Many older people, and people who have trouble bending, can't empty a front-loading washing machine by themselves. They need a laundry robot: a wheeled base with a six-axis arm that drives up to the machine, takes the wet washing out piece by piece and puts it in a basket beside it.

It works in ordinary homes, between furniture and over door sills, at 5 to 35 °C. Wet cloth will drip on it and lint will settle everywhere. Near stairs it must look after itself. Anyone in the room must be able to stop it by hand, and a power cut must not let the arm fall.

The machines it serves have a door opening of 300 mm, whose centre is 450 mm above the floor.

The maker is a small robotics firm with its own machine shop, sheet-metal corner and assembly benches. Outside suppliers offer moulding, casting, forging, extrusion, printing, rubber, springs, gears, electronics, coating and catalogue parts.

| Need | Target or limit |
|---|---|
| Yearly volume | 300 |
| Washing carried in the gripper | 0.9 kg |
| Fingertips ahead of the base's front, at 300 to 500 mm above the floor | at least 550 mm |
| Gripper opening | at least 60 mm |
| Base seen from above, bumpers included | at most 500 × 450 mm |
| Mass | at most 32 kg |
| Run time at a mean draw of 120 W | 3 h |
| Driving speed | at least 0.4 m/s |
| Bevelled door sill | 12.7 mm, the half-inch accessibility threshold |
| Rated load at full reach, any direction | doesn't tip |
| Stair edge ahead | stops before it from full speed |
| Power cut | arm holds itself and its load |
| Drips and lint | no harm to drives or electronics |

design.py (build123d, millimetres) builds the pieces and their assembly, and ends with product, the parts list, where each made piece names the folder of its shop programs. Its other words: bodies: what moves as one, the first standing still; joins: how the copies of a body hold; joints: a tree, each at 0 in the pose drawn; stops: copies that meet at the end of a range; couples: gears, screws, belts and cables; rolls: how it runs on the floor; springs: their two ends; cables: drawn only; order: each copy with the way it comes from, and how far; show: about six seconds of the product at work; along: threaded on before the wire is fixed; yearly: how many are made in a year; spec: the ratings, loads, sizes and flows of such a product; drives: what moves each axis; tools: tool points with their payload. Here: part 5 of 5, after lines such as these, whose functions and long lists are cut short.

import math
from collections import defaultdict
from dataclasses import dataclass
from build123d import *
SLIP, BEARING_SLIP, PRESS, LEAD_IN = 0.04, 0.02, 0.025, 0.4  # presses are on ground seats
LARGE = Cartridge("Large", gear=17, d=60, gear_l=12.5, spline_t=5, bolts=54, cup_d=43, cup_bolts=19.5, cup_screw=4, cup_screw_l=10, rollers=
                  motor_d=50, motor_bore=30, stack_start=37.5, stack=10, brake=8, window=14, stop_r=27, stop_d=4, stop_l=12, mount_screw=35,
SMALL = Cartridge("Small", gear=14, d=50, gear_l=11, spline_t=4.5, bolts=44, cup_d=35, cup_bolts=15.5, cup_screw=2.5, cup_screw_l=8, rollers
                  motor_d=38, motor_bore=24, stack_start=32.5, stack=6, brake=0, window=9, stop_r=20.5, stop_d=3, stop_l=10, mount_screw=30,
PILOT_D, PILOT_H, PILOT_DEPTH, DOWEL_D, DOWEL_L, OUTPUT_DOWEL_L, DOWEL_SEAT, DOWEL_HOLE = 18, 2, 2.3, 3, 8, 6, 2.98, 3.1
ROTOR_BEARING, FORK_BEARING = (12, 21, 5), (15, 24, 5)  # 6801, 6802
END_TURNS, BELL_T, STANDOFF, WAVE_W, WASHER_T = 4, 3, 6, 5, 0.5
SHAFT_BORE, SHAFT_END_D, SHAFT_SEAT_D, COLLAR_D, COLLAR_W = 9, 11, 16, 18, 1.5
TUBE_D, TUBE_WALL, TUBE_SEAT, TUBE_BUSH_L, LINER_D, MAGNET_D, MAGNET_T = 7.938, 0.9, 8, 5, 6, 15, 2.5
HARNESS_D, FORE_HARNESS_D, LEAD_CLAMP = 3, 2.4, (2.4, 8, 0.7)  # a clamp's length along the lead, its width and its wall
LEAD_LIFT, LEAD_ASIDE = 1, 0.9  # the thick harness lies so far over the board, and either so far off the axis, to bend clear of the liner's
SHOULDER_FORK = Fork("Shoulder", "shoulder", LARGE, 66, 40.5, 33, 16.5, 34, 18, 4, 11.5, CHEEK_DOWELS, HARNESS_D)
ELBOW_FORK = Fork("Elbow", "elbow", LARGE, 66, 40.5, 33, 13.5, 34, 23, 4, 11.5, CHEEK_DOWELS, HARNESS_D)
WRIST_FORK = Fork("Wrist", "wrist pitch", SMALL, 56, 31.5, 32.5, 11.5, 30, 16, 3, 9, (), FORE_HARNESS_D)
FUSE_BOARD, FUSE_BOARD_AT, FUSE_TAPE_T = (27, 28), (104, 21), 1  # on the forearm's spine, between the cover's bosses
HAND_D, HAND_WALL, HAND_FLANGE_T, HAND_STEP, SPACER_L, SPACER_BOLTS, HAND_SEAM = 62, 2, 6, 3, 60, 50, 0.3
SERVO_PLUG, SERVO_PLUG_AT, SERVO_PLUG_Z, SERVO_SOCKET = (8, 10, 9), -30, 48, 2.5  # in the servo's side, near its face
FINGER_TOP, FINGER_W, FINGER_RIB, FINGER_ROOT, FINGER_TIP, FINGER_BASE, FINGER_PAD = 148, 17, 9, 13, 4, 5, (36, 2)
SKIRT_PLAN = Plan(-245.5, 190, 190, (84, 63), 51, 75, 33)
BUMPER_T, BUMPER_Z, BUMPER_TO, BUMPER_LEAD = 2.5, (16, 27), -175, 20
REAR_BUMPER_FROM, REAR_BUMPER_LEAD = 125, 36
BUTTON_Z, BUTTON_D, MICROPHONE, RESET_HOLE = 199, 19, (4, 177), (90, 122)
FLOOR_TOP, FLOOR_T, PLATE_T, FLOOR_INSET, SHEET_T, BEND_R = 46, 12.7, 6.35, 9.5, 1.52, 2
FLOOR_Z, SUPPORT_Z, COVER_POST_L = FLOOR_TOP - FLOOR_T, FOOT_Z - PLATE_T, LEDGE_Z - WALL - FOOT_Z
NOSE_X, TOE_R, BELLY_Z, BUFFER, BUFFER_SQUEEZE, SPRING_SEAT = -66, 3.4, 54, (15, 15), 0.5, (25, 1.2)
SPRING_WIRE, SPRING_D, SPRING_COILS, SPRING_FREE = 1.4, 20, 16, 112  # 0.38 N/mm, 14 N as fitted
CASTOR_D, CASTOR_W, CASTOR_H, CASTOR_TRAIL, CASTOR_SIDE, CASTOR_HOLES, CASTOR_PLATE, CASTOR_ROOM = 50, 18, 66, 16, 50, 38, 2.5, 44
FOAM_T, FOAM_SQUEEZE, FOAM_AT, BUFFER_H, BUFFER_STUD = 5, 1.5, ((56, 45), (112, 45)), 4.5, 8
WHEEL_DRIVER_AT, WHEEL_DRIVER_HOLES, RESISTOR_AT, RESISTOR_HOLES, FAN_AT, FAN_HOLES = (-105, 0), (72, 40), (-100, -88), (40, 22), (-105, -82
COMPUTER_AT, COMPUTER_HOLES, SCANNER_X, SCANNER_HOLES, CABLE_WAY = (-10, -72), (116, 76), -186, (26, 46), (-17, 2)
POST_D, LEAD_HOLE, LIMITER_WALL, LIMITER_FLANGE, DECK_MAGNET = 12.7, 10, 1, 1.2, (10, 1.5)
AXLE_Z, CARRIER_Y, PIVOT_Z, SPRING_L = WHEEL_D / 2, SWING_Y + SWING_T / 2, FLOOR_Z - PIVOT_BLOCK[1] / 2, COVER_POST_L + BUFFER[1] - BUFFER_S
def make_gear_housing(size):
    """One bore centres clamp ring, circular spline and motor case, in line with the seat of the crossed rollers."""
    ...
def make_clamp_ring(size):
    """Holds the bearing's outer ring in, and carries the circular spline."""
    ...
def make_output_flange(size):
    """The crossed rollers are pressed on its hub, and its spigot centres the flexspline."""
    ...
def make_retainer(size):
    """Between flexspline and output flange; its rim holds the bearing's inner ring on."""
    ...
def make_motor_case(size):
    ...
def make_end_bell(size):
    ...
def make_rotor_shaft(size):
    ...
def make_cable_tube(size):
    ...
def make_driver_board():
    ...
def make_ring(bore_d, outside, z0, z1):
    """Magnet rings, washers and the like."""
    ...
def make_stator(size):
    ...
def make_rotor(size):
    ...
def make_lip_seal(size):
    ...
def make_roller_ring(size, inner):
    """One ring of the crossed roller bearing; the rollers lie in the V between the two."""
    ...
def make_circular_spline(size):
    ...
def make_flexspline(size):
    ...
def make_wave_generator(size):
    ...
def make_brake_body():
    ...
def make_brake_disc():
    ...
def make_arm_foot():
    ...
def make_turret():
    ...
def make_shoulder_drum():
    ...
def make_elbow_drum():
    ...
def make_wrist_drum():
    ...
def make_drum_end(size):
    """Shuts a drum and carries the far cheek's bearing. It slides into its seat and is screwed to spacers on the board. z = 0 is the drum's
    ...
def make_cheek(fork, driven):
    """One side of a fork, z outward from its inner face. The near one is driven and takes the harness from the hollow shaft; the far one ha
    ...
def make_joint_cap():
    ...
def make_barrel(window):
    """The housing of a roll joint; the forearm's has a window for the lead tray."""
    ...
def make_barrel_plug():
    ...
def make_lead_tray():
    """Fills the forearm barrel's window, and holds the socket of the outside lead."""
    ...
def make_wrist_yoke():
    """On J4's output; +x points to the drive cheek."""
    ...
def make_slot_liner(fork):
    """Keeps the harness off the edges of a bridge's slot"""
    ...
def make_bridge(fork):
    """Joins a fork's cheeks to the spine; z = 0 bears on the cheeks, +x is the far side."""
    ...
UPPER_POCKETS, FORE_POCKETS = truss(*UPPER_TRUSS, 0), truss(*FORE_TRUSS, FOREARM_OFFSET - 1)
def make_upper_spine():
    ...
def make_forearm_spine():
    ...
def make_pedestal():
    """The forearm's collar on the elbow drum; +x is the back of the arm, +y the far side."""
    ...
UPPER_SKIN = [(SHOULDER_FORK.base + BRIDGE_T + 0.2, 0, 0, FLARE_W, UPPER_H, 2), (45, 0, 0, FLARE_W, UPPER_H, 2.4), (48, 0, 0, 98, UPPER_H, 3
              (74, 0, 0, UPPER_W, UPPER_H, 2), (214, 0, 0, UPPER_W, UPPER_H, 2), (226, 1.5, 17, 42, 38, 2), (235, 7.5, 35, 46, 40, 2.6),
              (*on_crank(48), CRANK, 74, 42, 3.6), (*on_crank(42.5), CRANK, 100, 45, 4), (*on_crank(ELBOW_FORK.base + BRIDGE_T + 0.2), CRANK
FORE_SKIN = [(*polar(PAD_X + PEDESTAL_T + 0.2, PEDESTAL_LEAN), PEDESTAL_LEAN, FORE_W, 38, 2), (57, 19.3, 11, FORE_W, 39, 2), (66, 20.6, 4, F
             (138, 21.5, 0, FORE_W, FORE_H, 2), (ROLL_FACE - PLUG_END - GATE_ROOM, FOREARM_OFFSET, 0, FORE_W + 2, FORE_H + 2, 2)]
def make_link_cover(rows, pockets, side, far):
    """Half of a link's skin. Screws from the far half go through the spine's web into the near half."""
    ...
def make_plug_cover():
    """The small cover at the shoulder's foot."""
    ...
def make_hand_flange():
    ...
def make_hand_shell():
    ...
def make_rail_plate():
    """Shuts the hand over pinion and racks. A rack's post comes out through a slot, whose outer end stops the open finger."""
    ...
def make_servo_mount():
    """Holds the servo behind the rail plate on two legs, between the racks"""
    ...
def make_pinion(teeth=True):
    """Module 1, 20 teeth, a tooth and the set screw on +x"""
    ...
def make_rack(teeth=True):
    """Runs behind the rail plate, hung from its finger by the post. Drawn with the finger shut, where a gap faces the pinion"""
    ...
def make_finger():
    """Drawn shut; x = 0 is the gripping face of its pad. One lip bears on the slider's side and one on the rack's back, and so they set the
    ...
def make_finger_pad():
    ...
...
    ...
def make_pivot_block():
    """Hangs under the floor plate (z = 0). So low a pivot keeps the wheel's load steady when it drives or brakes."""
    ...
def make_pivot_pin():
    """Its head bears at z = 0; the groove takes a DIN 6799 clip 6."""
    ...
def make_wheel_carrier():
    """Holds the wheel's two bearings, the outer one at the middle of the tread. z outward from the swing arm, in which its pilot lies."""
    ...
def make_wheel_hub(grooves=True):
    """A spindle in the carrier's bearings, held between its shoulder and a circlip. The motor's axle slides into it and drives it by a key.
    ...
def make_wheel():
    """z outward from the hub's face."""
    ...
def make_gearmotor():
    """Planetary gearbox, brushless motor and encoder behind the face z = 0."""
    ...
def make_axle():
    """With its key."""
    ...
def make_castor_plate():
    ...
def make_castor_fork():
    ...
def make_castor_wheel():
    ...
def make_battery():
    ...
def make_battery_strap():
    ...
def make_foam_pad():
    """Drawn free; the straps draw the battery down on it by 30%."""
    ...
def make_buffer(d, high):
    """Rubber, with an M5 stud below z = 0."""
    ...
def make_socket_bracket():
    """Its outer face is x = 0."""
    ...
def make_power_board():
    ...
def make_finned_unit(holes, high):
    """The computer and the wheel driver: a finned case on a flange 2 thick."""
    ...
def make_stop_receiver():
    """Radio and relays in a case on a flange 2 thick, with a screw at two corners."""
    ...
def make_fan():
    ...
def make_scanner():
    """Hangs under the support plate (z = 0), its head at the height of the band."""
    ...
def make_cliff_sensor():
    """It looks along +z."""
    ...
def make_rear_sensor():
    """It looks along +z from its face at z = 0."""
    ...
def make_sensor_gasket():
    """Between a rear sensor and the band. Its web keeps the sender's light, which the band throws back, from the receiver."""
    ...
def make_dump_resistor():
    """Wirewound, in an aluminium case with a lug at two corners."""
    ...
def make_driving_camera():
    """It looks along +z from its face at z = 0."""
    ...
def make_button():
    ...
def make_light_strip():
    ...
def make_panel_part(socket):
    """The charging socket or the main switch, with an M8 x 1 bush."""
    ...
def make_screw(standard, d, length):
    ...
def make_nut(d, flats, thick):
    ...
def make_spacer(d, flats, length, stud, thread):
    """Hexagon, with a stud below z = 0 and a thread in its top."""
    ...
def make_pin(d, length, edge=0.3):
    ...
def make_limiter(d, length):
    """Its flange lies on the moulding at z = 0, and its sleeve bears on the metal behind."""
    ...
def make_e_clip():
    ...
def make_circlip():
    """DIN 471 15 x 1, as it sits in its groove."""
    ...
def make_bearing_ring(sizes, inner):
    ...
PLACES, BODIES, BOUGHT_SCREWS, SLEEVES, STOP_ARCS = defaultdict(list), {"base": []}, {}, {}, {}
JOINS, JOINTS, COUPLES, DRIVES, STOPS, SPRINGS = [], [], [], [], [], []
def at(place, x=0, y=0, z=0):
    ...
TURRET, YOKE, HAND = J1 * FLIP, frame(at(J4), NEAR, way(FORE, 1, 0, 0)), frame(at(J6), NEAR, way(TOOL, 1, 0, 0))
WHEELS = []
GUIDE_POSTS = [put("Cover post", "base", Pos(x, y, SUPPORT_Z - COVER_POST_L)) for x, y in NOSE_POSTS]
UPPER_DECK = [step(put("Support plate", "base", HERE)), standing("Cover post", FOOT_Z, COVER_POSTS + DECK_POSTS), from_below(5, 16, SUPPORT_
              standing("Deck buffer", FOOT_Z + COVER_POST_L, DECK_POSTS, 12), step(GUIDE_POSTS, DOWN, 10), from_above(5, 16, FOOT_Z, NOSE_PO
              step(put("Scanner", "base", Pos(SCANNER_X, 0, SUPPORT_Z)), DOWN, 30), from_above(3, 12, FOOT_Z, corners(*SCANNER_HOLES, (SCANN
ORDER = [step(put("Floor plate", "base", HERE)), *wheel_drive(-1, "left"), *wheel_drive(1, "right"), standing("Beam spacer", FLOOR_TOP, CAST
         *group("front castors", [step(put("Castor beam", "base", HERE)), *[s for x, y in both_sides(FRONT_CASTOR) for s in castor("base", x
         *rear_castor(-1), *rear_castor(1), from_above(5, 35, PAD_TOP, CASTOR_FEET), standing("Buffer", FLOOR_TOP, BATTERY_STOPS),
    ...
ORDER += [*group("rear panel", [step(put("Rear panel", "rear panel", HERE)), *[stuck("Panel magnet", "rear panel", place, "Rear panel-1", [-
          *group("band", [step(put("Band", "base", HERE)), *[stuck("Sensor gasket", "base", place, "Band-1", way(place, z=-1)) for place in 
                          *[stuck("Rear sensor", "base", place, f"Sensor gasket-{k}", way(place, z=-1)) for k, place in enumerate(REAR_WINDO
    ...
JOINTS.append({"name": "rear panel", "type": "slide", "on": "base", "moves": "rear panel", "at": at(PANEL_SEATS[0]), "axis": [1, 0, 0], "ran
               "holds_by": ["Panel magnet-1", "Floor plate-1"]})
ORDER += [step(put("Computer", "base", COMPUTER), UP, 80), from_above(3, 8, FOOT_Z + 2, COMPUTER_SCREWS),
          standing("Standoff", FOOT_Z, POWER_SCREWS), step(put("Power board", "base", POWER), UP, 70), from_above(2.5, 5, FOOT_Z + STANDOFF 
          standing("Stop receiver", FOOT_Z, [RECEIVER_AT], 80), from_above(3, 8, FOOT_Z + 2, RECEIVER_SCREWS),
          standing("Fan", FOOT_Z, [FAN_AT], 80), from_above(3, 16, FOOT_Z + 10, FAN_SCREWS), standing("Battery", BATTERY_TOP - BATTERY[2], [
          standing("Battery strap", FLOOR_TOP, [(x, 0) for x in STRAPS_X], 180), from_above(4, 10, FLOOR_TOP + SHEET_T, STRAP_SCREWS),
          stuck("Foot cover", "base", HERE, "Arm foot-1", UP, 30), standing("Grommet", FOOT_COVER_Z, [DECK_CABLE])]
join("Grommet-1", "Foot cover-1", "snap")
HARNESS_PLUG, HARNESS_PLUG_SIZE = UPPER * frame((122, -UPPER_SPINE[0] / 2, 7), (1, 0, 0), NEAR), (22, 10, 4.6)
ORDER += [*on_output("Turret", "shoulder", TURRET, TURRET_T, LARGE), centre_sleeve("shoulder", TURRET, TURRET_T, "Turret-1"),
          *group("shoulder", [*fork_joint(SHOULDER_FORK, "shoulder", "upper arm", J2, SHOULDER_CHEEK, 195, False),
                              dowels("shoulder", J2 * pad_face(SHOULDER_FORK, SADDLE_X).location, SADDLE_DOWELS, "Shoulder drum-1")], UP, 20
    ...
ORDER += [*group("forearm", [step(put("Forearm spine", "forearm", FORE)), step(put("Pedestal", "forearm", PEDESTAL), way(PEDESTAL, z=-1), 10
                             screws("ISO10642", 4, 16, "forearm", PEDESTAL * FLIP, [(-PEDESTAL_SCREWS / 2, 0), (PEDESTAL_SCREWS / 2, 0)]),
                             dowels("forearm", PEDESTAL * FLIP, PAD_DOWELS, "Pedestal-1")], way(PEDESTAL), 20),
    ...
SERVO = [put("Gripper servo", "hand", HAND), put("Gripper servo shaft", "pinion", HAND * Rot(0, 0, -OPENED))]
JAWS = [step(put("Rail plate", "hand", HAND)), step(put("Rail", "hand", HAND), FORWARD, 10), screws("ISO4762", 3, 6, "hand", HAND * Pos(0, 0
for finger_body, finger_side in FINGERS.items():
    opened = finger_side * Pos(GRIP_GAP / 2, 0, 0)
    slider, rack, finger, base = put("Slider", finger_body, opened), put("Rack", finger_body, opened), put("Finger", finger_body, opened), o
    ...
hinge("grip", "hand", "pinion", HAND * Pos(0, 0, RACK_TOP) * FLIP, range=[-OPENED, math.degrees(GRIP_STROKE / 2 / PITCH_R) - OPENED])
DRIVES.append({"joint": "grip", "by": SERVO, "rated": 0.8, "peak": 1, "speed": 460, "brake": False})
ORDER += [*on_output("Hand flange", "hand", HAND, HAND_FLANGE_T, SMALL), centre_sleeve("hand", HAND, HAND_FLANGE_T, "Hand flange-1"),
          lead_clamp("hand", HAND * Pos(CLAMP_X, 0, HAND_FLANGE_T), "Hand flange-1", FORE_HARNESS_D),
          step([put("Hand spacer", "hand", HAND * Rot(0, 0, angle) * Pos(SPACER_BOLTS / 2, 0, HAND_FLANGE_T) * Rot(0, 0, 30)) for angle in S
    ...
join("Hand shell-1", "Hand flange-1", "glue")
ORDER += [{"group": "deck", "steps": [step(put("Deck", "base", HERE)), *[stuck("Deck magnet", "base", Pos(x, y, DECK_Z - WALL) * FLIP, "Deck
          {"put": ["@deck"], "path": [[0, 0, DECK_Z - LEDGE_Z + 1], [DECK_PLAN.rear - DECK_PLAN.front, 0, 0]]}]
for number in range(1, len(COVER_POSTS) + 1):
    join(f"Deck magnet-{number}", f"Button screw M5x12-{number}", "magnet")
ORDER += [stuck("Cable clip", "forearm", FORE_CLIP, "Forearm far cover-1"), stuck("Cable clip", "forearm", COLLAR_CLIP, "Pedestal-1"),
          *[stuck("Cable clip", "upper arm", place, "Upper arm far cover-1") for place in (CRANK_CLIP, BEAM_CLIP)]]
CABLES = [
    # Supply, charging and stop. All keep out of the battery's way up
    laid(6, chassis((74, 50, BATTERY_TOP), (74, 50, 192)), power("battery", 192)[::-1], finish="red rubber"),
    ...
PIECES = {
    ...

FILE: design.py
    **SLEEVES, **BOUGHT_SCREWS}


def copies(piece, shape):
    return [place * shape for place in PLACES[piece]]


if __name__ == "__main__":
    assembly = Compound(children=[
        *copies("Skirt", make_skirt()),  # Skirt
        *copies("Shell", make_shell()),  # Shell
        *copies("Rear panel", make_rear_panel()),  # Rear panel

        *copies("Band", make_band()),  # Band
        *copies("Rim", make_rim()),  # Rim
        *copies("Deck", make_deck()),  # Deck
        *copies("Foot cover", make_foot_cover()),  # Foot cover
        *copies("Camera pod", make_camera_pod()),  # Camera pod
        *copies("Floor plate", make_floor_plate()),  # Floor plate
        *copies("Support plate", make_support_plate()),  # Support plate
        *copies("Post", make_post(SUPPORT_Z - FLOOR_TOP)),  # Post
        *copies("Cover post", make_post(COVER_POST_L)),  # Cover post
        *copies("Castor beam", make_castor_beam()),  # Castor beam
        *copies("Castor pad", make_castor_pad()),  # Castor pad
        *copies("Left swing arm", make_swing_arm(-1)),  # Left swing arm
        *copies("Right swing arm", make_swing_arm(1)),  # Right swing arm
        *copies("Pivot block", make_pivot_block()),  # Pivot block
        *copies("Pivot pin", make_pivot_pin()),  # Pivot pin
        *copies("Wheel carrier", make_wheel_carrier()),  # Wheel carrier
        *copies("Wheel hub", make_wheel_hub()),  # Wheel hub
        *copies("Wheel spring", make_ring(SPRING_D - 2 * SPRING_WIRE, SPRING_D, 0, SPRING_L)),  # Wheel spring
        *copies("Sensor gasket", make_sensor_gasket()),  # Sensor gasket
        *copies("Battery strap", make_battery_strap()),  # Battery strap
        *copies("Socket bracket", make_socket_bracket()),  # Socket bracket
        *copies("Power board", make_power_board()),  # Power board
        *copies("Driver board", make_driver_board()),  # Driver board
        *copies("Fuse board", make_fuse_board()),  # Fuse board
        *copies("Large motor case", make_motor_case(LARGE)),  # Large motor case
        *copies("Large end bell", make_end_bell(LARGE)),  # Large end bell
        *copies("Large drum end", make_drum_end(LARGE)),  # Large drum end
        *copies("Large rotor shaft", make_rotor_shaft(LARGE)),  # Large rotor shaft
        *copies("Large cable tube", make_cable_tube(LARGE)),  # Large cable tube
        *copies("Large stator", make_stator(LARGE)),  # Large stator
        *copies("Large rotor", make_rotor(LARGE)),  # Large rotor
        *copies("Large gear housing", make_gear_housing(LARGE)),  # Large gear housing
        *copies("Large clamp ring", make_clamp_ring(LARGE)),  # Large clamp ring
        *copies("Large output flange", make_output_flange(LARGE)),  # Large output flange
        *copies("Large retainer", make_retainer(LARGE)),  # Large retainer
        *copies("Large bearing outer", make_roller_ring(LARGE, inner=False)),  # Large bearing outer
        *copies("Large bearing inner", make_roller_ring(LARGE, inner=True)),  # Large bearing inner
        *copies("Large circular spline", make_circular_spline(LARGE)),  # Large circular spline
        *copies("Large flexspline", make_flexspline(LARGE)),  # Large flexspline
        *copies("Large wave generator", make_wave_generator(LARGE)),  # Large wave generator
        *copies("Large lip seal", make_lip_seal(LARGE)),  # Large lip seal
        *copies("Small motor case", make_motor_case(SMALL)),  # Small motor case
        *copies("Small end bell", make_end_bell(SMALL)),  # Small end bell
        *copies("Small drum end", make_drum_end(SMALL)),  # Small drum end
        *copies("Small rotor shaft", make_rotor_shaft(SMALL)),  # Small rotor shaft
        *copies("Small cable tube", make_cable_tube(SMALL)),  # Small cable tube
        *copies("Small stator", make_stator(SMALL)),  # Small stator
        *copies("Small rotor", make_rotor(SMALL)),  # Small rotor
        *copies("Small gear housing", make_gear_housing(SMALL)),  # Small gear housing
        *copies("Small clamp ring", make_clamp_ring(SMALL)),  # Small clamp ring
        *copies("Small output flange", make_output_flange(SMALL)),  # Small output flange
        *copies("Small retainer", make_retainer(SMALL)),  # Small retainer
        *copies("Small bearing outer", make_roller_ring(SMALL, inner=False)),  # Small bearing outer
        *copies("Small bearing inner", make_roller_ring(SMALL, inner=True)),  # Small bearing inner
        *copies("Small circular spline", make_circular_spline(SMALL)),  # Small circular spline
        *copies("Small flexspline", make_flexspline(SMALL)),  # Small flexspline
        *copies("Small wave generator", make_wave_generator(SMALL)),  # Small wave generator
        *copies("Small lip seal", make_lip_seal(SMALL)),  # Small lip seal
        *copies("Arm foot", make_arm_foot()),  # Arm foot
        *copies("Turret", make_turret()),  # Turret
        *copies("Plug cover", make_plug_cover()),  # Plug cover
        *copies("Shoulder drum", make_shoulder_drum()),  # Shoulder drum
        *copies("Shoulder drive cheek", make_cheek(SHOULDER_FORK, driven=True)),  # Shoulder drive cheek
        *copies("Shoulder far cheek", make_cheek(SHOULDER_FORK, driven=False)),  # Shoulder far cheek
        *copies("Elbow drum", make_elbow_drum()),  # Elbow drum
        *copies("Elbow drive cheek", make_cheek(ELBOW_FORK, driven=True)),  # Elbow drive cheek
        *copies("Elbow far cheek", make_cheek(ELBOW_FORK, driven=False)),  # Elbow far cheek
        *copies("Wrist drum", make_wrist_drum()),  # Wrist drum
        *copies("Wrist drive cheek", make_cheek(WRIST_FORK, driven=True)),  # Wrist drive cheek
        *copies("Wrist far cheek", make_cheek(WRIST_FORK, driven=False)),  # Wrist far cheek
        *copies("Joint cap", make_joint_cap()),  # Joint cap
        *copies("Shoulder bridge", make_bridge(SHOULDER_FORK)),  # Shoulder bridge
        *copies("Elbow bridge", make_bridge(ELBOW_FORK)),  # Elbow bridge
        *copies("Upper spine", make_upper_spine()),  # Upper spine
        *copies("Forearm spine", make_forearm_spine()),  # Forearm spine
        *copies("Upper arm near cover", make_link_cover(UPPER_SKIN, UPPER_POCKETS, -1, far=False)),  # Upper arm near cover
        *copies("Upper arm far cover", make_link_cover(UPPER_SKIN, UPPER_POCKETS, 1, far=True)),  # Upper arm far cover
        *copies("Forearm near cover", make_link_cover(FORE_SKIN, FORE_POCKETS, 1, far=False)),  # Forearm near cover
        *copies("Forearm far cover", make_link_cover(FORE_SKIN, FORE_POCKETS, -1, far=True)),  # Forearm far cover
        *copies("Pedestal", make_pedestal()),  # Pedestal
        *copies("Forearm barrel", make_barrel(window=True)),  # Forearm barrel
        *copies("Wrist barrel", make_barrel(window=False)),  # Wrist barrel
        *copies("Forearm plug", make_barrel_plug()),  # Forearm plug
        *copies("Wrist plug", make_barrel_plug()),  # Wrist plug
        *copies("Lead tray", make_lead_tray()),  # Lead tray
        *copies("Wrist yoke", make_wrist_yoke()),  # Wrist yoke
        *copies("Hand flange", make_hand_flange()),  # Hand flange
        *copies("Hand shell", make_hand_shell()),  # Hand shell
        *copies("Rail plate", make_rail_plate()),  # Rail plate
        *copies("Servo mount", make_servo_mount()),  # Servo mount
        *copies("Finger", make_finger()),  # Finger
        *copies("Pinion", make_pinion()),  # Pinion
        *copies("Rack", make_rack()),  # Rack
        *copies("Finger pad", make_finger_pad()),  # Finger pad
        *copies("Camera bracket", make_camera_bracket()),  # Camera bracket
        *copies("Brake", make_brake_body()),  # Brake
        *copies("Brake disc", make_brake_disc()),  # Brake disc
        *copies("Bearing 6801 inner", make_bearing_ring(ROTOR_BEARING, inner=True)),  # Bearing 6801 inner
        *copies("Bearing 6801 outer", make_bearing_ring(ROTOR_BEARING, inner=False)),  # Bearing 6801 outer
        *copies("Bearing 6802 inner", make_bearing_ring(FORK_BEARING, inner=True)),  # Bearing 6802 inner
        *copies("Bearing 6802 outer", make_bearing_ring(FORK_BEARING, inner=False)),  # Bearing 6802 outer
        *copies("Wave washer", make_ring(17, 20.8, 0, WASHER_T)),  # Wave washer
        *copies("Output magnet ring", make_ring(8, MAGNET_D, 0, MAGNET_T)),  # Output magnet ring
        *copies("Standoff", make_spacer(2.5, 4.5, STANDOFF, 8, 4.5)),  # Standoff
        *copies("Large end spacer", make_spacer(2.5, 4.5, ELBOW_FORK.end_spacer, 5, 4)),  # Large end spacer
        *copies("Small end spacer", make_spacer(2.5, 4.5, WRIST_FORK.end_spacer, 5, 4)),  # Small end spacer
        *copies("Hand spacer", make_spacer(3, 5, SPACER_L, 5, 7)),  # Hand spacer
        *copies("Foam pad", make_foam_pad()),  # Foam pad
        *copies("Buffer", make_buffer(*BUFFER)),  # Buffer
        *copies("Deck buffer", make_buffer(12, BUFFER_H)),  # Deck buffer
        *copies("Grommet", make_grommet()),  # Grommet
        *copies("Lead clamp 3", make_lead_clamp(HARNESS_D)),  # Lead clamp 3
        *copies("Lead clamp 2.4", make_lead_clamp(FORE_HARNESS_D)),  # Lead clamp 2.4
        *copies("Raised lead clamp 3", make_lead_clamp(HARNESS_D, LEAD_LIFT)),  # Raised lead clamp 3
        *copies("Shoulder slot liner", make_slot_liner(SHOULDER_FORK)),  # Shoulder slot liner
        *copies("Elbow slot liner", make_slot_liner(ELBOW_FORK)),  # Elbow slot liner
        *copies("Board tape", make_fuse_board(FUSE_TAPE_T)),  # Board tape
        *copies("Tube bush", make_ring(8, SHAFT_BORE - SLIP, 0, TUBE_BUSH_L)),  # Tube bush
        *copies("Dowel 3x8", make_pin(DOWEL_D, DOWEL_L)),  # Dowel 3x8
        *copies("Dowel 3x6", make_pin(DOWEL_D, OUTPUT_DOWEL_L)),  # Dowel 3x6
        *copies("Large stop pin", make_pin(LARGE.stop_d, LARGE.stop_l)),  # Large stop pin
        *copies("Small stop pin", make_pin(SMALL.stop_d, SMALL.stop_l)),  # Small stop pin
        *copies("Pivot clip", make_e_clip()),  # Pivot clip
        *copies("Hub clip", make_circlip()),  # Hub clip
        *copies("Spring seat", make_ring(5.3, SPRING_SEAT[0], 0, SPRING_SEAT[1])),  # Spring seat
        *copies("Beam spacer", make_ring(5.3, 10, 0, CASTOR_H - FLOOR_TOP)),  # Beam spacer
        *copies("Gearmotor", make_gearmotor()),  # Gearmotor
        *copies("Gearmotor axle", make_axle()),  # Gearmotor axle
        *copies("Wheel", make_wheel()),  # Wheel
        *copies("Castor plate", make_castor_plate()),  # Castor plate
        *copies("Castor fork", make_castor_fork()),  # Castor fork
        *copies("Castor wheel", make_castor_wheel()),  # Castor wheel
        *copies("Battery", make_battery()),  # Battery
        *copies("Charging socket", make_panel_part(socket=True)),  # Charging socket
        *copies("Socket nut", make_nut(8, 13, 4)),  # Socket nut
        *copies("Main switch", make_panel_part(socket=False)),  # Main switch
        *copies("Computer", make_finned_unit(COMPUTER_HOLES, 36)),  # Computer
        *copies("Wheel driver", make_finned_unit(WHEEL_DRIVER_HOLES, 20)),  # Wheel driver
        *copies("Stop receiver", make_stop_receiver()),  # Stop receiver
        *copies("Fan", make_fan()),  # Fan
        *copies("Scanner", make_scanner()),  # Scanner
        *copies("Cliff sensor", make_cliff_sensor()),  # Cliff sensor
        *copies("Rear sensor", make_rear_sensor()),  # Rear sensor
        *copies("Bumper strip", make_bumper_strip(SKIRT_PLAN.front - 10, BUMPER_TO)),  # Bumper strip
        *copies("Rear bumper strip", make_bumper_strip(REAR_BUMPER_FROM, SKIRT_PLAN.rear + 10)),  # Rear bumper strip
        *copies("Dump resistor", make_dump_resistor()),  # Dump resistor
        *copies("Driving camera", make_driving_camera()),  # Driving camera
        *copies("Button", make_button()),  # Button
        *copies("Button nut", make_nut(BUTTON_D, 22, 3)),  # Button nut
        *copies("Light strip", make_light_strip()),  # Light strip
        *copies("Panel magnet", make_ring(0, 6, 0, 3)),  # Panel magnet
        *copies("Deck magnet", make_ring(0, DECK_MAGNET[0], 0, DECK_MAGNET[1])),  # Deck magnet
        *copies("Gripper servo", make_servo_case()),  # Gripper servo
        *copies("Gripper servo shaft", make_servo_shaft()),  # Gripper servo shaft
        *copies("Servo plug", make_plug(*SERVO_PLUG)),  # Servo plug
        *copies("Rail", make_rail()),  # Rail
        *copies("Slider", make_slider()),  # Slider
        *copies("Wrist camera", make_wrist_camera()),  # Wrist camera
        *copies("Camera plug", make_plug(22, 12, 12)),  # Camera plug
        *copies("Lead plug", make_plug(15, 16, 7)),  # Lead plug
        *copies("Service cap", make_plug(18, 6, 3.5)),  # Service cap
        *copies("Harness plug", make_plug(*HARNESS_PLUG_SIZE)),  # Harness plug
        *copies("Cable clip", make_cable_clip()),  # Cable clip
        *copies("Sleeve 4.5x5", make_sleeve(4.5, 5)),  # Sleeve 4.5x5
        *copies("Sleeve 5.5x9", make_sleeve(5.5, 9)),  # Sleeve 5.5x9
        *copies("Sleeve 5.5x13", make_sleeve(5.5, 13)),  # Sleeve 5.5x13
        *copies("Sleeve 6x53.5", make_sleeve(6, 53.5)),  # Sleeve 6x53.5
        *copies("Sleeve 6x70.5", make_sleeve(6, 70.5)),  # Sleeve 6x70.5
        *copies("Sleeve 6.5x10", make_sleeve(6.5, 10)),  # Sleeve 6.5x10
        *copies("Sleeve 6.5x19", make_sleeve(6.5, 19)),  # Sleeve 6.5x19
        *copies("Sleeve 8x3.5", make_sleeve(8, 3.5)),  # Sleeve 8x3.5
        *copies("Limiter M4x2.5", make_limiter(4, 2.5)),  # Limiter M4x2.5
        *copies("Limiter M4x3", make_limiter(4, 3)),  # Limiter M4x3
        *copies("Limiter M5x2.5", make_limiter(5, 2.5)),  # Limiter M5x2.5
        *copies("Button screw M5x12", make_screw("ISO7380", 5, 12)),  # Button screw M5x12
        *copies("Cap screw M2x6", make_screw("ISO4762", 2, 6)),  # Cap screw M2x6
        *copies("Cap screw M2x10", make_screw("ISO4762", 2, 10)),  # Cap screw M2x10
        *copies("Cap screw M2.5x5", make_screw("ISO4762", 2.5, 5)),  # Cap screw M2.5x5
        *copies("Cap screw M2.5x6", make_screw("ISO4762", 2.5, 6)),  # Cap screw M2.5x6
        *copies("Cap screw M2.5x8", make_screw("ISO4762", 2.5, 8)),  # Cap screw M2.5x8
        *copies("Cap screw M2.5x20", make_screw("ISO4762", 2.5, 20)),  # Cap screw M2.5x20
        *copies("Cap screw M2.5x25", make_screw("ISO4762", 2.5, 25)),  # Cap screw M2.5x25
        *copies("Cap screw M3x6", make_screw("ISO4762", 3, 6)),  # Cap screw M3x6
        *copies("Cap screw M3x8", make_screw("ISO4762", 3, 8)),  # Cap screw M3x8
        *copies("Cap screw M3x10", make_screw("ISO4762", 3, 10)),  # Cap screw M3x10
        *copies("Cap screw M3x12", make_screw("ISO4762", 3, 12)),  # Cap screw M3x12
        *copies("Cap screw M3x16", make_screw("ISO4762", 3, 16)),  # Cap screw M3x16
        *copies("Cap screw M4x10", make_screw("ISO4762", 4, 10)),  # Cap screw M4x10
        *copies("Cap screw M4x12", make_screw("ISO4762", 4, 12)),  # Cap screw M4x12
        *copies("Cap screw M4x20", make_screw("ISO4762", 4, 20)),  # Cap screw M4x20
        *copies("Cap screw M5x8", make_screw("ISO4762", 5, 8)),  # Cap screw M5x8
        *copies("Cap screw M5x12", make_screw("ISO4762", 5, 12)),  # Cap screw M5x12
        *copies("Cap screw M5x16", make_screw("ISO4762", 5, 16)),  # Cap screw M5x16
        *copies("Cap screw M5x20", make_screw("ISO4762", 5, 20)),  # Cap screw M5x20
        *copies("Cap screw M5x35", make_screw("ISO4762", 5, 35)),  # Cap screw M5x35
        *copies("Set screw M3x4", make_screw("ISO4026", 3, 4)),  # Set screw M3x4
        *copies("Sunk screw M2.5x6", make_screw("ISO10642", 2.5, 6)),  # Sunk screw M2.5x6
        *copies("Sunk screw M3x8", make_screw("ISO10642", 3, 8)),  # Sunk screw M3x8
        *copies("Sunk screw M3x10", make_screw("ISO10642", 3, 10)),  # Sunk screw M3x10
        *copies("Sunk screw M3x12", make_screw("ISO10642", 3, 12)),  # Sunk screw M3x12
        *copies("Sunk screw M3x30", make_screw("ISO10642", 3, 30)),  # Sunk screw M3x30
        *copies("Sunk screw M3x35", make_screw("ISO10642", 3, 35)),  # Sunk screw M3x35
        *copies("Sunk screw M4x8", make_screw("ISO10642", 4, 8)),  # Sunk screw M4x8
        *copies("Sunk screw M4x10", make_screw("ISO10642", 4, 10)),  # Sunk screw M4x10
        *copies("Sunk screw M4x14", make_screw("ISO10642", 4, 14)),  # Sunk screw M4x14
        *copies("Sunk screw M4x16", make_screw("ISO10642", 4, 16)),  # Sunk screw M4x16
        *copies("Sunk screw M4x20", make_screw("ISO10642", 4, 20)),  # Sunk screw M4x20
        *copies("Tapping screw 2.9x9.5", make_screw("TAPPING", 2.9, 9.5)),  # Tapping screw 2.9x9.5
        *copies("Tapping screw 2.9x13", make_screw("TAPPING", 2.9, 13)),  # Tapping screw 2.9x13
    ])

product = {
    "name": "Laundry robot with a six-axis arm",
    "yearly": 300,
    "pieces": PIECES,
    "bodies": BODIES,
    "joins": JOINS,
    "joints": JOINTS,
    "stops": STOPS,
    "springs": SPRINGS,
    "couples": COUPLES,
    "drives": DRIVES,
    "tools": [{"on": "Finger-1", "at": at(HAND, z=FINGER_TOP - 15), "payload_kg": 0.9}],  # 1.5 at the flange, less gripper and camera
    "rolls": {"along": [-1, 0, 0], "wheels": WHEELS},
    "cables": CABLES,
    "order": ORDER,
    "show": [{"move": {"roll": 150, "grip": 175, "shoulder": -45, "elbow": 35, "wrist pitch": 30}, "seconds": 1.3},
             {"move": {"shoulder": -88, "elbow": 62, "wrist pitch": 15, "tool roll": 80}, "seconds": 1.1},
             {"move": {"grip": -15}, "seconds": 0.5},
             {"move": {"roll": 0, "shoulder": -30, "elbow": 25, "wrist pitch": 20, "tool roll": 0}, "seconds": 1.2},
             {"move": {"waist": -85, "shoulder": -70, "elbow": 35, "forearm roll": 35, "wrist pitch": 0}, "seconds": 1.2},
             {"move": {"grip": 175}, "seconds": 0.5},
             {"move": {"waist": 0, "shoulder": 0, "elbow": 0, "forearm roll": 0, "grip": 0}, "seconds": 1.2}],
    "spec": {"grams": 28300,
             "volts": 25.2, "watts": 120, "run_hours": 3},
}
